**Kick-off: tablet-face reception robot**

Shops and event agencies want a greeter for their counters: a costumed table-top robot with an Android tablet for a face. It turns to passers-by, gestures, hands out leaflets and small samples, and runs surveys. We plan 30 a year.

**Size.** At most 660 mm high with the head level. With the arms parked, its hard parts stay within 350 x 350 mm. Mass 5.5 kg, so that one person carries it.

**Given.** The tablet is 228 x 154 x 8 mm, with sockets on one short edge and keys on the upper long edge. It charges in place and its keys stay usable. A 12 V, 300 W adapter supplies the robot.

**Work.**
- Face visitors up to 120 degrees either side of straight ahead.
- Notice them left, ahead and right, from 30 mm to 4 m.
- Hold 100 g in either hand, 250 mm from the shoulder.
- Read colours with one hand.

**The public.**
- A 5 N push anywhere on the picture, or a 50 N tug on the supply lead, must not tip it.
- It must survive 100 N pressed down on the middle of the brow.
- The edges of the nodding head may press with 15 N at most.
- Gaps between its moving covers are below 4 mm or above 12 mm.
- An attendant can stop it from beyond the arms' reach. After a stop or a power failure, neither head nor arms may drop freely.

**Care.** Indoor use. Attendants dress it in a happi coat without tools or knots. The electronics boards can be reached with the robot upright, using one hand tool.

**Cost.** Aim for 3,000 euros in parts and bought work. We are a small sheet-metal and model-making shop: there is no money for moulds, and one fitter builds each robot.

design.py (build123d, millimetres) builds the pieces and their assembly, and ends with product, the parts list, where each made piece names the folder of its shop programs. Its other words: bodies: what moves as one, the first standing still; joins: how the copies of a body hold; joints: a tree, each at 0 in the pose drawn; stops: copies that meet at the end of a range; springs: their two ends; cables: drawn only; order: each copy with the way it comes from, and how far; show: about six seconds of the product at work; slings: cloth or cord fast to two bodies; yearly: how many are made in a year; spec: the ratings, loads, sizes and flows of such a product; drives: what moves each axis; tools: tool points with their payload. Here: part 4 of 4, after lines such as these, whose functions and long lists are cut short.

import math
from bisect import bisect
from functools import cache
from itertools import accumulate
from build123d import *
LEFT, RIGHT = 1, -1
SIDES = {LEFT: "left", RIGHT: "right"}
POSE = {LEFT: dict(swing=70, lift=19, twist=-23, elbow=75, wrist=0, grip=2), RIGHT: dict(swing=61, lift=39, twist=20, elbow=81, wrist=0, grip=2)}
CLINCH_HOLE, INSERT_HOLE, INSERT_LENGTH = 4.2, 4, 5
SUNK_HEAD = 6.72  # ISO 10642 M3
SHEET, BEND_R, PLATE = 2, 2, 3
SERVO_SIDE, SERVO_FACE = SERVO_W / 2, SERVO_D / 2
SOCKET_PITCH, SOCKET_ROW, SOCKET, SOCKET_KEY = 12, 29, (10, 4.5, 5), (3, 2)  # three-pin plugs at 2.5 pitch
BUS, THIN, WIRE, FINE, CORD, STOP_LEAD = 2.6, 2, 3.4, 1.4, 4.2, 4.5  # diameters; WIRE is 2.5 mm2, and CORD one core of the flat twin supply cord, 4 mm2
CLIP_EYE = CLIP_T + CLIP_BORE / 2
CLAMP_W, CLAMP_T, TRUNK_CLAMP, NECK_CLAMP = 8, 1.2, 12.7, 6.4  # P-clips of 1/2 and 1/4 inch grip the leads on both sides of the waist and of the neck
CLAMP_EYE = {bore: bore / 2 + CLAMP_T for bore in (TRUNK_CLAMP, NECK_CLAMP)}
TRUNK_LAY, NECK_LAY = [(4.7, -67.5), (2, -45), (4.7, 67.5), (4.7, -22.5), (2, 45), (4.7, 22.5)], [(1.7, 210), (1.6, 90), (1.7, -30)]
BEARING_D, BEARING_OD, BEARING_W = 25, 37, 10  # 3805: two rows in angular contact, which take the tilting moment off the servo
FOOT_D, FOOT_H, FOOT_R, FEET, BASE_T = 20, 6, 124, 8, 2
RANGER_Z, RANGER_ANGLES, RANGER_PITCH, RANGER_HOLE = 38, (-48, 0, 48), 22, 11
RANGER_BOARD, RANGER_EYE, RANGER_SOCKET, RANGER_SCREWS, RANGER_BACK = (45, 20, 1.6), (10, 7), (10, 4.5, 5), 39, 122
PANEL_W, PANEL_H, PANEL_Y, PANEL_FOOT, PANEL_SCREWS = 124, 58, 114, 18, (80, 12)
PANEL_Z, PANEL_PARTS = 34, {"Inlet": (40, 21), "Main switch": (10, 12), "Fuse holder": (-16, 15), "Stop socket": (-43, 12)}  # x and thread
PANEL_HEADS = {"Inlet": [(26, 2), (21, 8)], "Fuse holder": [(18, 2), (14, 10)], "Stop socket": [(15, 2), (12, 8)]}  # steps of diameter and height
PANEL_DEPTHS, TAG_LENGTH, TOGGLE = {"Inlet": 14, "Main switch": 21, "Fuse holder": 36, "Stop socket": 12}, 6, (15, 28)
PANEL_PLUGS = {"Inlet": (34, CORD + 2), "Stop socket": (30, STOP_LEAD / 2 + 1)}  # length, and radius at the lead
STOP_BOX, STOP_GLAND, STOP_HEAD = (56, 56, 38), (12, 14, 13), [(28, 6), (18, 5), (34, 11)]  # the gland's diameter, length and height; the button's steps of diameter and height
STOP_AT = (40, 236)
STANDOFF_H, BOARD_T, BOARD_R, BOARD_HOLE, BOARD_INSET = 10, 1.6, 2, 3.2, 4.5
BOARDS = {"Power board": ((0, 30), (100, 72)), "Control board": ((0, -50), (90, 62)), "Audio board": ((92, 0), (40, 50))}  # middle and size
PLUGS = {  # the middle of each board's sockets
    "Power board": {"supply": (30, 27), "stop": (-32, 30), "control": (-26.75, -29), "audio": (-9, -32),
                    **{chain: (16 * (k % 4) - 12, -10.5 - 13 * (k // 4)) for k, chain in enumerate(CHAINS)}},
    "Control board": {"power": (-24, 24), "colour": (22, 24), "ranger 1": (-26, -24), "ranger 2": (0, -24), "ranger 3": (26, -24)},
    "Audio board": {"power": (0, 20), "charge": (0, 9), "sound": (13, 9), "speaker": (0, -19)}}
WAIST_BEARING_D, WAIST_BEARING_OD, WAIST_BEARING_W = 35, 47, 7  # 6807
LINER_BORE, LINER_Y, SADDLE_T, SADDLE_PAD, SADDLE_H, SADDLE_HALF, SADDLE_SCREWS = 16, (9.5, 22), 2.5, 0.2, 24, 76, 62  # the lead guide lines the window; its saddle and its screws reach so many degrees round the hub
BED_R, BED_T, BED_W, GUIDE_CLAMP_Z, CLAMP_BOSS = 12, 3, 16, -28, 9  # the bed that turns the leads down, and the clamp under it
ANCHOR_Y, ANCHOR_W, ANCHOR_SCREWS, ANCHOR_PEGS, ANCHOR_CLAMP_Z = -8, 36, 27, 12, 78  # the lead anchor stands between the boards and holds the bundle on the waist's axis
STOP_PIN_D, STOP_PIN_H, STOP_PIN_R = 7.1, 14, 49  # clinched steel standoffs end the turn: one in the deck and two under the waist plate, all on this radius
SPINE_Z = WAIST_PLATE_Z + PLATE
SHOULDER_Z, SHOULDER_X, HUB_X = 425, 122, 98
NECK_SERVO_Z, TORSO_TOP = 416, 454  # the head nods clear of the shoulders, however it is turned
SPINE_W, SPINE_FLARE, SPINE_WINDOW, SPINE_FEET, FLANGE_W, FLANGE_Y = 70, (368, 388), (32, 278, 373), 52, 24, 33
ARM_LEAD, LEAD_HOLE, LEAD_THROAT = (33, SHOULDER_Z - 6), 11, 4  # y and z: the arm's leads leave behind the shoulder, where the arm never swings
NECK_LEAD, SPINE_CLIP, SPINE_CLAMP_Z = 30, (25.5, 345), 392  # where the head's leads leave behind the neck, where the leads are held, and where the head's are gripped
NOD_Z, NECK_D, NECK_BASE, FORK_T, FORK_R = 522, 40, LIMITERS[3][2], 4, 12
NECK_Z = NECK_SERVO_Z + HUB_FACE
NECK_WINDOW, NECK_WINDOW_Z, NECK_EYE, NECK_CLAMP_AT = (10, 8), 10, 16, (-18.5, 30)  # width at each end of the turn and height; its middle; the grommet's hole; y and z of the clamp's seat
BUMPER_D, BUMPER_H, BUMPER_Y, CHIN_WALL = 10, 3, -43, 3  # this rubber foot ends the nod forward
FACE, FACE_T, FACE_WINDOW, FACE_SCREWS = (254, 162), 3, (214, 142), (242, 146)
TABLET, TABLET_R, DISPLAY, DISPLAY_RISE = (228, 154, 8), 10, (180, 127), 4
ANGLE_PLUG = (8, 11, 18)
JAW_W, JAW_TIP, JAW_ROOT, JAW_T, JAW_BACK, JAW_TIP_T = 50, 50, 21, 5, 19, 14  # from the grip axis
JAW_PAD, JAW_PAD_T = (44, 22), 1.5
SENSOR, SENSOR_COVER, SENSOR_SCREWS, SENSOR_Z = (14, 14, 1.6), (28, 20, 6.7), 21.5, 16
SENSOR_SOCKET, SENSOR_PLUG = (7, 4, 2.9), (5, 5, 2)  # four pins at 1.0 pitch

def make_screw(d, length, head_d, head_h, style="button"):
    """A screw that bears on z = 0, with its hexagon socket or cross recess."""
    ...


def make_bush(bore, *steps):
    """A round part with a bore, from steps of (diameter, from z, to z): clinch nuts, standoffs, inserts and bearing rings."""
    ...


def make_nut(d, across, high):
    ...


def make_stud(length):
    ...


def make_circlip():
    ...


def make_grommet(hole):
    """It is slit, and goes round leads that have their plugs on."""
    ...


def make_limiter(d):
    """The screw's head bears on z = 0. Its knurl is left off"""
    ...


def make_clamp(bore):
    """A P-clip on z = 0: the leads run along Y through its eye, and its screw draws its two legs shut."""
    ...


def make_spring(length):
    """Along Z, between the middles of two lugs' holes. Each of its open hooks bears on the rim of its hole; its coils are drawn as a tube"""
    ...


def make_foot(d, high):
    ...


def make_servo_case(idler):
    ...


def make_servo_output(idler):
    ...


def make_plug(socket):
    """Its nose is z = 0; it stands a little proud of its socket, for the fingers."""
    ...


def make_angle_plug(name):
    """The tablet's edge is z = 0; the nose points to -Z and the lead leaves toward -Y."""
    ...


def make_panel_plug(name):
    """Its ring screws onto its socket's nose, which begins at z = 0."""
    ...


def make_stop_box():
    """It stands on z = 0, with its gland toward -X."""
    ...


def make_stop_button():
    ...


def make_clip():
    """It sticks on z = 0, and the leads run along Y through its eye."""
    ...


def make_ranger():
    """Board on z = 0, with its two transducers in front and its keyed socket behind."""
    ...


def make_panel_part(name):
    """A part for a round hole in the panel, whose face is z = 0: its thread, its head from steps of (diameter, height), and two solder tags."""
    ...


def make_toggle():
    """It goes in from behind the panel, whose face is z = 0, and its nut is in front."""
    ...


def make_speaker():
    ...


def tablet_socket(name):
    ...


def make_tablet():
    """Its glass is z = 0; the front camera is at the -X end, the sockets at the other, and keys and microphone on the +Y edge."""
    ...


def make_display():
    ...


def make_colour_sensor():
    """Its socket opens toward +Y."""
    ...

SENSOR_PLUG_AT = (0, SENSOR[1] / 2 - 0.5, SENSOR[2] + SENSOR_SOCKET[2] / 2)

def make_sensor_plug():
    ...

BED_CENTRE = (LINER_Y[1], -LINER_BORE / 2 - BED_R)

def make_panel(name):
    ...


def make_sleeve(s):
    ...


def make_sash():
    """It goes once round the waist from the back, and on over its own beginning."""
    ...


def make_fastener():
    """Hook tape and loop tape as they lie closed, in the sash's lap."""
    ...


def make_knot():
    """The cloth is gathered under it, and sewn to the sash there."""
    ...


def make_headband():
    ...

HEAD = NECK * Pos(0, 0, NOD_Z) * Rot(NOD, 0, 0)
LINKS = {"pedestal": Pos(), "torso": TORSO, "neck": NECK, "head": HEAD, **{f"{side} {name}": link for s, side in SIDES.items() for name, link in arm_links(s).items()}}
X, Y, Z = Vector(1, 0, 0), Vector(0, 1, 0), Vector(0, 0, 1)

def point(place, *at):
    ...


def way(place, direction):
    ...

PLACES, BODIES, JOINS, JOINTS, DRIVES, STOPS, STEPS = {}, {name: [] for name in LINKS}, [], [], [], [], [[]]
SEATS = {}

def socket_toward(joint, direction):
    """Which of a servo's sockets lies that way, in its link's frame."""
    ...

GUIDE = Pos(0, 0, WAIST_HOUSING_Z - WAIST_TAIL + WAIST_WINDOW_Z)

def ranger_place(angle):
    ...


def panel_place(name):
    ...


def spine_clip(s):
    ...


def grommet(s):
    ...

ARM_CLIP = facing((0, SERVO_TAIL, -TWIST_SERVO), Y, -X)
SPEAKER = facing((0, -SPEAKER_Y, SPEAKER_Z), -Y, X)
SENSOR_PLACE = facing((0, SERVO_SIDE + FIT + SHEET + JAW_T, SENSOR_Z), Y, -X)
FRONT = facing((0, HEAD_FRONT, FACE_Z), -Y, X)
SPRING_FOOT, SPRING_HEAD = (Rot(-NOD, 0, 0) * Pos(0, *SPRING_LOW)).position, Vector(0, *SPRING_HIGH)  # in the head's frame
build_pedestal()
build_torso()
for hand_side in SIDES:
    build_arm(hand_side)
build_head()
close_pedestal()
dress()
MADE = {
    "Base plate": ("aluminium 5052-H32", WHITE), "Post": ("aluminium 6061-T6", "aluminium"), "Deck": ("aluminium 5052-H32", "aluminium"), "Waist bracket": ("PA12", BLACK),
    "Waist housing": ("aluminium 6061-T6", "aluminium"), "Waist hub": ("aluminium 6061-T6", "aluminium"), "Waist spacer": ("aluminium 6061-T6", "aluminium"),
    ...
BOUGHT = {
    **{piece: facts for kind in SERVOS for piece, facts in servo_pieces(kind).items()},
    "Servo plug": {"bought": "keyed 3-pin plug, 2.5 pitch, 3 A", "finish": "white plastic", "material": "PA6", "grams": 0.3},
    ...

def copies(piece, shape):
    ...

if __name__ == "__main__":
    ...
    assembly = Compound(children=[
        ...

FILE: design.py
        *copies("Lapel tail left", make_panel("Lapel tail left")),  # Lapel tail left
        *copies("Lapel tail right", make_panel("Lapel tail right")),  # Lapel tail right
        *copies("Long sash end", make_panel("Long sash end")),  # Long sash end
        *copies("Short sash end", make_panel("Short sash end")),  # Short sash end
        *copies("Sleeve left", make_sleeve(LEFT)),  # Sleeve left
        *copies("Sleeve right", make_sleeve(RIGHT)),  # Sleeve right
        *copies("Sash", make_sash()),  # Sash
        *copies("Sash knot", make_knot()),  # Sash knot
        *copies("Headband", make_headband()),  # Headband
        *copies("Strong servo case", make_servo_case(False)),  # Strong servo case
        *copies("Strong servo output", make_servo_output(False)),  # Strong servo output
        *copies("Strong idler servo case", make_servo_case(True)),  # Strong idler servo case
        *copies("Strong idler servo output", make_servo_output(True)),  # Strong idler servo output
        *copies("Servo case", make_servo_case(False)),  # Servo case
        *copies("Servo output", make_servo_output(False)),  # Servo output
        *copies("Idler servo case", make_servo_case(True)),  # Idler servo case
        *copies("Idler servo output", make_servo_output(True)),  # Idler servo output
        *copies("Servo plug", make_plug(SOCKET)),  # Servo plug
        *copies("Ranger plug", make_plug(RANGER_SOCKET)),  # Ranger plug
        *copies("Sensor plug", make_sensor_plug()),  # Sensor plug
        *copies("Charging plug", make_angle_plug("Charging plug")),  # Charging plug
        *copies("Sound plug", make_angle_plug("Sound plug")),  # Sound plug
        *copies("Supply plug", make_panel_plug("Inlet")),  # Supply plug
        *copies("Stop plug", make_panel_plug("Stop socket")),  # Stop plug
        *copies("Cable clip", make_clip()),  # Cable clip
        *copies("Trunk clamp", make_clamp(TRUNK_CLAMP)),  # Trunk clamp
        *copies("Neck lead clamp", make_clamp(NECK_CLAMP)),  # Neck lead clamp
        *copies("Grommet", make_grommet(LEAD_HOLE)),  # Grommet
        *copies("Neck grommet", make_grommet(NECK_EYE)),  # Neck grommet
        *copies("Balance spring", make_spring((SPRING_HEAD - SPRING_FOOT).length)),  # Balance spring
        *copies("Sash fastener", make_fastener()),  # Sash fastener
        *copies("Bearing outer ring", make_bush(29.3, (BEARING_OD, 0, BEARING_W))),  # Bearing outer ring
        *copies("Bearing inner ring", make_bush(BEARING_D, (28.8, 0, BEARING_W))),  # Bearing inner ring
        *copies("Waist bearing outer ring", make_bush(41.5, (WAIST_BEARING_OD, 0, WAIST_BEARING_W))),  # Waist bearing outer ring
        *copies("Waist bearing inner ring", make_bush(WAIST_BEARING_D, (41, 0, WAIST_BEARING_W))),  # Waist bearing inner ring
        *copies("Circlip", make_circlip()),  # Circlip
        *copies("Tablet", make_tablet()),  # Tablet
        *copies("Tablet display", make_display()),  # Tablet display
        *copies("Ranger", make_ranger()),  # Ranger
        *copies("Colour sensor", make_colour_sensor()),  # Colour sensor
        *copies("Speaker", make_speaker()),  # Speaker
        *copies("Inlet", make_panel_part("Inlet")),  # Inlet
        *copies("Fuse holder", make_panel_part("Fuse holder")),  # Fuse holder
        *copies("Main switch", make_toggle()),  # Main switch
        *copies("Stop socket", make_panel_part("Stop socket")),  # Stop socket
        *copies("Stop box", make_stop_box()),  # Stop box
        *copies("Stop button", make_stop_button()),  # Stop button
        *copies("Panel nut M12", make_nut(12, 15, 3)),  # Panel nut M12
        *copies("Panel nut M15", make_nut(15, 18, 3)),  # Panel nut M15
        *copies("Panel nut M21", make_nut(21, 24, 3)),  # Panel nut M21
        *copies("Foot", make_foot(FOOT_D, FOOT_H)),  # Foot
        *copies("Bumper", make_foot(BUMPER_D, BUMPER_H)),  # Bumper
        *copies("Stud", make_stud(8)),  # Stud
        *copies("Nut M3", make_nut(3, 5.5, 2.4)),  # Nut M3
        *copies("Clinch nut", make_bush(3, (CLINCH_HOLE, -0.9, 0), (6.3, 0, 1.5))),  # Clinch nut
        *copies("Standoff", make_bush(3, (CLINCH_HOLE, 0, STANDOFF_H))),  # Standoff
        *copies("Stop pin", make_bush(4, (STOP_PIN_D, 0, STOP_PIN_H))),  # Stop pin
        *copies("Insert", make_bush(3, (INSERT_HOLE, -INSERT_LENGTH, 0))),  # Insert
        *copies("Horn limiter", make_limiter(2)),  # Horn limiter
        *copies("Neck limiter", make_limiter(3)),  # Neck limiter
        *copies("Horn screw", make_screw(2, 5, 3.8, 2, "cap")),  # Horn screw
        *copies("Long horn screw", make_screw(2, 6, 3.8, 2, "cap")),  # Long horn screw
        *copies("Servo screw", make_screw(2.5, 6, 4.7, 1.4)),  # Servo screw
        *copies("Palm screw", make_screw(2.5, 8, 4.7, 1.4)),  # Palm screw
        *copies("Screw M3x6", make_screw(3, 6, 5.7, 1.65)),  # Screw M3x6
        *copies("Screw M3x8", make_screw(3, 8, 5.7, 1.65)),  # Screw M3x8
        *copies("Screw M3x12", make_screw(3, 12, 5.7, 1.65)),  # Screw M3x12
        *copies("Screw M4x12", make_screw(4, 12, 9.4, 2.2)),  # Screw M4x12
        *copies("Face screw", make_screw(3, 8, SUNK_HEAD, 1.86, "sunk")),  # Face screw
        *copies("Tapping screw", make_screw(2.9, 9.5, 5.5, 2.4, "pan")),  # Tapping screw
        *copies("Small tapping screw", make_screw(2.2, 6.5, 4.2, 1.8, "pan")),  # Small tapping screw
        *copies("Sensor screw", make_screw(2.2, 9.5, 4.2, 1.8, "pan")),  # Sensor screw
    ])


def via(body, at, direction, place=Pos()):
    """A point of a cable and its heading there, in a frame on a link."""
    return [body, point(LINKS[body] * place, *at), way(LINKS[body] * place, Vector(direction).normalized())]


def back(stops):
    return [[body, at, [-v for v in heading]] for body, at, heading in reversed(stops)]


def from_servo(joint, k):
    """Out of one of a servo's two sockets."""
    body, place = SEATS[joint]
    return [via(body, (k * SOCKET_PITCH / 2, -SOCKET_ROW, z - SERVO_FACE), -Z, place) for z in (SOCKET[2], 0)]


def out_of(joint, direction):
    return from_servo(joint, socket_toward(joint, direction))


def in_to(joint, direction):
    return back(out_of(joint, direction))


def from_board(board, plug, shift=0):
    (x, y), (u, v) = BOARDS[board][0], PLUGS[board][plug]
    return [via("pedestal", (x + u + shift, y + v, FOOT_H + STANDOFF_H + BOARD_T + z), Z) for z in (0, 16)]


def from_tag(name, k):
    return [via("pedestal", (0, k * 3, -PANEL_DEPTHS[name] - TAG_LENGTH), -Z, panel_place(name))]


def abreast(k, pitch=2.9):
    """The place of one lead in a round bundle of six."""
    return pitch * math.cos(math.radians(60 * k)), pitch * math.sin(math.radians(60 * k))


def through_clip(body, clip, k, heading):
    x, z = abreast(k)
    return [via(body, (x, heading * y, CLIP_EYE + z), heading * Y, clip) for y in (-4, 4)]


def lay_of(table, k):
    radius, angle = table[k]
    return radius * math.cos(math.radians(angle)), radius * math.sin(math.radians(angle))


def bundled(body, across, *stops):
    """One lead of a bundle whose middle runs in the plane x = 0, through stops of y, z and heading in degrees from upright toward +Y."""
    return [via(body, (*across, 0), Z, Pos(0, y, z) * Rot(-lean, 0, 0)) for y, z, lean in stops]


def trunk(s, k, clipped=True):
    """From the anchor's clamp on the waist's axis to the guide's, in a loop whose length the waist doesn't change; the rest turns as one: over the bed, through the liner, up the hub, and on the side s to a clip on the spine."""
    x, u = lay_of(TRUNK_LAY, k)
    x, eye, window, ends = s * x, CLAMP_EYE[TRUNK_CLAMP], GUIDE.position.Z, (-CLAMP_W / 2 - 1, CLAMP_W / 2 + 1)
    down, rise = BED_CENTRE[0] + BED_R + eye, LINER_Y[0] + 6
    stops = bundled("pedestal", (x, u), *[(ANCHOR_Y + eye, ANCHOR_CLAMP_Z + z, 0) for z in ends])
    stops += bundled("torso", (x, u), (down + 1, window + GUIDE_CLAMP_Z - 32, 12), (down, window + GUIDE_CLAMP_Z + ends[0], 0), (down, window + BED_CENTRE[1], 0), (LINER_Y[1], window, -90), (rise, window, -90),
                     (0, window + rise, 0), (0, SPINE_Z + 10, 0))
    return stops + [via("torso", (1.6 * x + 2 * s, 16 + u, 305 - u), (s * 0.3, 0.6, 1)), *through_clip("torso", spine_clip(s), k, 1)] * clipped


def to_sleeve(s, k):
    """Round the shoulder's housing, through the grommet, and down into the sleeve in a loop that lets the shoulder swing and lift."""
    y, z = abreast(1.5 * k + 0.75, 2)
    shoulder, sleeve = f"{SIDES[s]} shoulder", POSE[s]["lift"] - 17
    return [via("torso", (s * 72, 43 + s * y, ARM_LEAD[1] - 12 + z), (s, 0, 0.8)), *(via("torso", (y, z, out), Z, grommet(s)) for out in (-4, 1)),
            via("torso", (s * (HUB_X + 11 + k), ARM_LEAD[0] + 3 + s * y, ARM_LEAD[1] - 13 + z), (s * 0.3, -0.1, -1)),
            via(shoulder, (s * (3 * k - 6), 60, 5), (s * 0.2, 1, -0.4)), via(shoulder, (s * (3 * k + sleeve), 78, -20), (s * 0.3, 0, -1))]


def up_the_back(s, k):
    return [via("torso", (s * 44, 31 + abreast(k)[1], 374 - abreast(k)[0]), (s, 0.4, 0.9))]


def up_the_neck(k):
    """From the clamp on the spine up behind the neck's housing, through the shell's grommet, in to the neck's axis and through the grommet there, to the neck's clamp, and up in front of the nod servo, where they hang free for the nod; k is 0, 1 or 2."""
    (x, u), eye, level, half = lay_of(NECK_LAY, k), CLAMP_EYE[NECK_CLAMP], NECK_Z + NECK_WINDOW_Z, CLAMP_W / 2
    web, (clamp_y, clamp_z) = SERVO_SIDE + SHEET + eye, NECK_CLAMP_AT
    return [*bundled("torso", (x, u), (web, SPINE_CLAMP_Z - half, 0), (web, SPINE_CLAMP_Z + half, 0), (FLANGE_Y + 4, 436, 0), (NECK_LEAD, TORSO_TOP - 1, -12), (NECK_LEAD / 2, level, -90), (11, level, -90)),
            *bundled("neck", (x, u), (0, level + 11, 0), (clamp_y + half + 2, NECK_Z + clamp_z + eye, -90), (clamp_y - half, NECK_Z + clamp_z + eye, -90), (-33, NOD_Z - 21, 0))]


def past_the_elbow(s, k):
    """Through the clip on the upper arm, and on in a loop that lets the arm twist and bend."""
    upper = f"{SIDES[s]} upper arm"
    return [*through_clip(upper, ARM_CLIP, 3 * k, -1), via(upper, (s * (3 * k - 4), 62, -78), (0, 1, -0.4)), via(upper, (s * (3 * k + 2), 70, -92), (s * 0.2, -0.3, -1))]


def lead(d, finish, *stretches):
    return {"d": d, "finish": finish, "through": [stop for stretch in stretches for stop in stretch]}


def arm_leads(s):
    """Three chains of two servos: swing and lift, twist and elbow, wrist and grip."""
    side, out = SIDES[s], s * X
    upper, elbow, forearm = (f"{side} {name}" for name in ("upper arm", "elbow", "forearm"))
    swing, lift, twist, bend, wrist, grip = (f"{side} {name}" for name in POSE[s])
    return [lead(BUS, "black rubber", *stretches) for stretches in (
        (from_board("Power board", swing), trunk(s, 0), [via("torso", (s * 41, 15, 364), (s * 0.2, -1, 0.2)), via("torso", (s * 32, -6, 386), Z)], in_to(swing, -Y)),
        (out_of(swing, Y), [via("torso", (s * 32, 6, 386), -Z), via("torso", (s * 50, 9, 369), (s, 0.5, -0.2)), via("torso", (s * 62, 32, 382), (s * 0.2, 0.8, 1))], to_sleeve(s, 0), [via(upper, (-s * 10, 58, -36), (0, -1, 0.3))], in_to(lift, -out)),
        (from_board("Power board", twist), trunk(s, 1), up_the_back(s, 1), to_sleeve(s, 1), [via(upper, (-s * 6, 62, -38), (0, -1, 0.3)), via(upper, (-s * 6, 40, -30), -Y)], in_to(twist, -out)),
        (out_of(twist, out), [via(upper, (s * 6, 40, -30), Y), via(upper, (s * 12, 72, -54), (s * 0.1, 0.3, -1)), via(upper, (s * 16, 58, -86), (s * 0.3, -1, -0.3)), via(elbow, (s * 30, 19, 31), (0, -1, -0.2))], in_to(bend, Y)),
        (from_board("Power board", wrist), trunk(s, 2), up_the_back(s, 2), to_sleeve(s, 2), [via(upper, (0, 66, -42), -Y), via(upper, (0, 52, -40), (0, -1, -0.1))], past_the_elbow(s, 1),
         [via(elbow, (s * 22, 22, 12), (s * 0.3, -1, -0.3))], in_to(wrist, -Y)),
        (out_of(wrist, Y), [via(forearm, (s * 29, 6, -20), Z), via(forearm, (s * 39.5, 6, -9.5), out), via(forearm, (s * 50, 6, -20), -Z), via(forearm, (s * 42, 6, -62), (-s * 0.2, 0, -1))], in_to(grip, Y)))]


def tablet_lead(name, socket, d, k):
    plug, x = FRONT * Pos(0, 0, -FACE_T) * tablet_socket(name), 3 * k
    return lead(d, "black rubber", from_board("Audio board", socket), trunk(LEFT, 5 - k), up_the_neck(k + 1), [
        via("head", (24, -26, 22 - x), (1, 0, 0.3)), via("head", (62, -26, 26 - x), X), via("head", (104, -22, 42 - 6 * x), (1, -0.2, 0.3)), via("head", (0, TABLET[2] / 2 - 0.5 - ANGLE_PLUG[2], ANGLE_PLUG[0] / 2), Y, plug)])


def plug_tail(name):
    return PANEL_PARTS[name][0], PANEL_Y + PANEL_HEADS[name][0][1] + PANEL_PLUGS[name][0], PANEL_Z


def stop_lead():
    gland = (STOP_AT[0] - STOP_BOX[0] / 2 - STOP_GLAND[1], STOP_AT[1], STOP_GLAND[2])
    return lead(STOP_LEAD, "black rubber", [via("pedestal", *stop) for stop in ((plug_tail("Stop socket"), Y), ((-56, 216, STOP_LEAD / 2), Y), (gland, X))])


def cord(k):
    """One core of the supply cord, which goes round the drum and lies on the table."""
    stops = [(plug_tail("Inlet"), Y), ((50, 172, 32), (0.8, 1, -0.1)), ((92, 176, 22), (1, -0.6, -0.2)), ((146, 40, 18), (0.1, -1, 0)),
             ((150, -60, CORD / 2), (-0.1, -1, 0)), ((140, -130, CORD / 2), (-0.1, -1, 0))]
    return lead(CORD, "black rubber", [via("pedestal", tuple(Vector(at) + Vector(heading).cross(Z).normalized() * k * CORD / 2), heading) for at, heading in stops])


# Rails. 12 V, 25 A from the outside adapter, which is double-insulated and left out: twin cord of 2 x 4 mm2, plug, inlet, slow 15 A fuse and main switch to the power board. No mains enters the robot.
#   The robot draws about 5 A. The fuse bears the 22.4 A of a general stall for the two seconds until the servos cut out, and opens on a lasting 20 A, which the adapter can give.
#   Power board and audio board each tie ground to the base plate, through one plated screw hole and its standoff.
# Servo rail, 12 V, 21 A with all fifteen at stall: behind the 30 A changeover relay. The stop button, on its lead and the rear panel's socket, carries only the relay's coil, 80 mA; a pulled or cut lead stops the robot too.
#   Eight three-core chains (12 V, ground, data) feed one or two servos each, 2.8 A at most, through a resettable 3 A fuse and 3 A plugs;
#   each servo has its own driver and encoder. There are no holding brakes and no fans.
#   When the relay drops (stop, switch-off, pulled plug), its rest contact lays 1 ohm across the rail, and the motors brake through their drivers' diodes:
#   a stretched arm (0.58 N m, 0.24 A, 3.7 V) sinks at 90 degrees a second at most, and the balanced head stays where it is.
# Logic rail, 5 V, 3 A, from the power board's converter, ahead of the relay and behind a fuse of its own: control board 0.2 A (servo data, radio link to the tablet) behind a resettable 0.5 A fuse,
#   and on it the thin leads of three rangers and the colour sensor behind one of 0.2 A; audio board 0.3 A (loudspeaker), and through it the tablet's charging lead, 2 A, with a 2.5 A fuse and with
#   D+ and D- bridged, as on a USB charger. These two leads have cores of 0.34 mm2, which bear the converter's 4.5 A limit. The sound comes back on a lead of its own.
# Each job has a housing of its own, and each socket is marked, so that no lead fits a wrong socket. 12 V: supply XT60, stop JST VH 2, servo chains JST XH 3.
#   5 V and signals: audio supply Micro-Fit 2, control XH 5, charging XH 4, loudspeaker PH 2, sound PH 3, rangers PH 4, colour sensor PH 5.
# Every lead is made up beforehand, with a plug at the board: the plugs pass the waist's liner, the neck's window and eye and the open notches of the back shell, and go in through the door.
# Each lead of several cores is drawn as one, and the plugs at the boards are left off
CABLES = [
    cord(-1), cord(1), stop_lead(),
    lead(WIRE, "red rubber", from_tag("Inlet", 1), [via("pedestal", (36, 74, 54), (-0.3, -0.6, 0.8)), via("pedestal", (10, 46, 72), (-1, -0.3, 0)), via("pedestal", (-15, 52, 54), (-0.1, 0.3, -1))], back(from_tag("Fuse holder", 1))),
    lead(WIRE, "red rubber", from_tag("Fuse holder", -1), [via("pedestal", (-17, 58, 42), (0.1, -0.5, 1)), via("pedestal", (-3, 56, 53), (1, 0.3, 0)), via("pedestal", (9, 70, 40), (0.2, 1, -0.9))], back(from_tag("Main switch", -1))),
    lead(WIRE, "red rubber", from_tag("Main switch", 1), [via("pedestal", (16, 68, 48), (0.8, -1, 0.3))], back(from_board("Power board", "supply", -3.6))),
    lead(WIRE, "black rubber", from_tag("Inlet", -1), [via("pedestal", (39, 70, 45.5), (-0.4, -1, 0.3))], back(from_board("Power board", "supply", 3.6))),
    *[lead(FINE, "yellow rubber", from_tag("Stop socket", k), [via("pedestal", (-37 + 2 * k, 73, 45 + k), (0.4, -1, 0.2))], back(from_board("Power board", "stop", 2 * k))) for k in (-1, 1)],
    lead(BUS, "grey rubber", from_board("Power board", "control"), [via("pedestal", (-26, -12.5, 46), (0.15, -1, 0))], back(from_board("Control board", "power"))),
    lead(BUS, "grey rubber", from_board("Power board", "audio"), [via("pedestal", (40, 6, 56), (1, 0.2, 0))], back(from_board("Audio board", "power"))),
    *[lead(THIN, "grey rubber", from_board("Control board", f"ranger {k + 1}"), [via("pedestal", (0, 0, z), Z, ranger_place(angle)) for z in (-12, -2)]) for k, angle in enumerate(RANGER_ANGLES)],
    lead(BUS, "black rubber", from_board("Power board", "waist"), [via("pedestal", (22, -20, 90), (-0.1, -0.5, 1))], in_to("waist", X)),
    lead(BUS, "black rubber", from_board("Power board", "neck turn"), trunk(LEFT, 3), [via("torso", (10, 15, 364), (-0.4, -1, 0.2)), via("torso", (19, -5, 377), (1, -0.2, 0.8))], in_to("neck turn", -Y)),
    lead(BUS, "black rubber", out_of("neck turn", Y), [via("torso", (20, 5, 378), (-1, -0.3, -1)), via("torso", (2, 9, 363), (-0.6, 1, -0.1))], up_the_neck(0), [
        via("head", (-18, -26, 16), (-0.8, 0, 1)), via("head", (-37, -10, 29), (0, 1, 0.1))], in_to("neck nod", Y)),
    *arm_leads(LEFT), *arm_leads(RIGHT),
    *[lead(FINE, "white rubber", from_board("Audio board", "speaker", 2 * k - 1), trunk(RIGHT, 5 - k, False), [via("torso", (4 * k - 2, 14, 325), (0, -1, 0.4)), via("torso", (8 * k - 4, 0, -18), Z, SPEAKER)]) for k in (0, 1)],
    tablet_lead("Charging plug", "charge", 3, 0), tablet_lead("Sound plug", "sound", THIN, 1),
    lead(THIN, "black rubber", from_board("Control board", "colour"), [via("pedestal", (25, -10, 50), (-0.3, 1, 0.4))], trunk(RIGHT, 3), up_the_back(RIGHT, 3), to_sleeve(RIGHT, 3), [via("right upper arm", (-4, 67, -44), -Y), via("right upper arm", (-4, 55, -42), (0, -1, -0.1))], past_the_elbow(RIGHT, 0), [
        via("right elbow", (-4, 25, 4), (0, -0.4, -1)), via("right elbow", (-4, 10, -20), (0, -1, -0.4)), via("right forearm", (-4, 18, -28), -Z), via("right forearm", (-4, 17, -56), -Z),
        *[via("right hand", (0, y, SENSOR_PLUG_AT[2]), -Y, SENSOR_PLACE) for y in (SENSOR_COVER[1] / 2 + 14, SENSOR_PLUG_AT[1] + SENSOR_PLUG[1] / 2)]]),
]

product = {
    "name": "Mospeng-kun No. 3 tablet-face promotion robot",
    "yearly": 30,
    "pieces": {**{name: {"folder": name.lower().replace(" ", "_"), "material": material, "finish": finish} for name, (material, finish) in MADE.items()}, **BOUGHT},
    "bodies": BODIES,
    "joins": JOINS,
    "joints": JOINTS,
    "drives": DRIVES,  # none has a holding brake: without power the arms sink against their gears and their short-circuited motors
    "stops": STOPS,
    "springs": [{"copy": "Balance spring-1", "from": ["neck", point(HEAD, *SPRING_FOOT)], "to": ["head", point(HEAD, *SPRING_HEAD)]}],
    "slings": [[f"Sleeve {side}-1", "torso", f"{side} upper arm"] for side in SIDES.values()],
    "tools": [{"on": f"Palm-{k + 1}", "at": point(LINKS[f"{side} hand"], 0, 0, JAW_PAD[1] / 2 - JAW_TIP), "payload_kg": 0.1} for k, side in enumerate(SIDES.values())],
    "cables": CABLES,
    "order": STEPS[0],
    "show": [
        {"move": {"waist": 36, "neck turn": 3, "left twist": 15, "left elbow": -25, "right twist": -25}, "seconds": 1.2},
        {"move": {"neck nod": 14, "right swing": -15, "right lift": -20, "right elbow": -40, "right wrist": 85, "left swing": -20}, "seconds": 1.2},
        {"move": {"neck nod": -4, "right grip": 35, "left grip": 35, "left wrist": -60}, "seconds": 0.8},
        {"move": {"waist": 66, "neck turn": 22, "right grip": 0, "left swing": 25, "left lift": 22, "left twist": 45, "left elbow": -15, "left wrist": 40}, "seconds": 1.4},
        {"move": {joint["name"]: 0 for joint in JOINTS}, "seconds": 1.6},
    ],
    "spec": {"grams": 5500, "size": [None, None, 660], "volts": 12, "watts": 300,
             "loads": [{"on": "Head shell-1", "newtons": 100, "way": [0, 0, -1]}, *({"joint": drive["joint"], "newton_metres": drive["peak"]} for drive in DRIVES if not drive["joint"].startswith("right"))]},
}
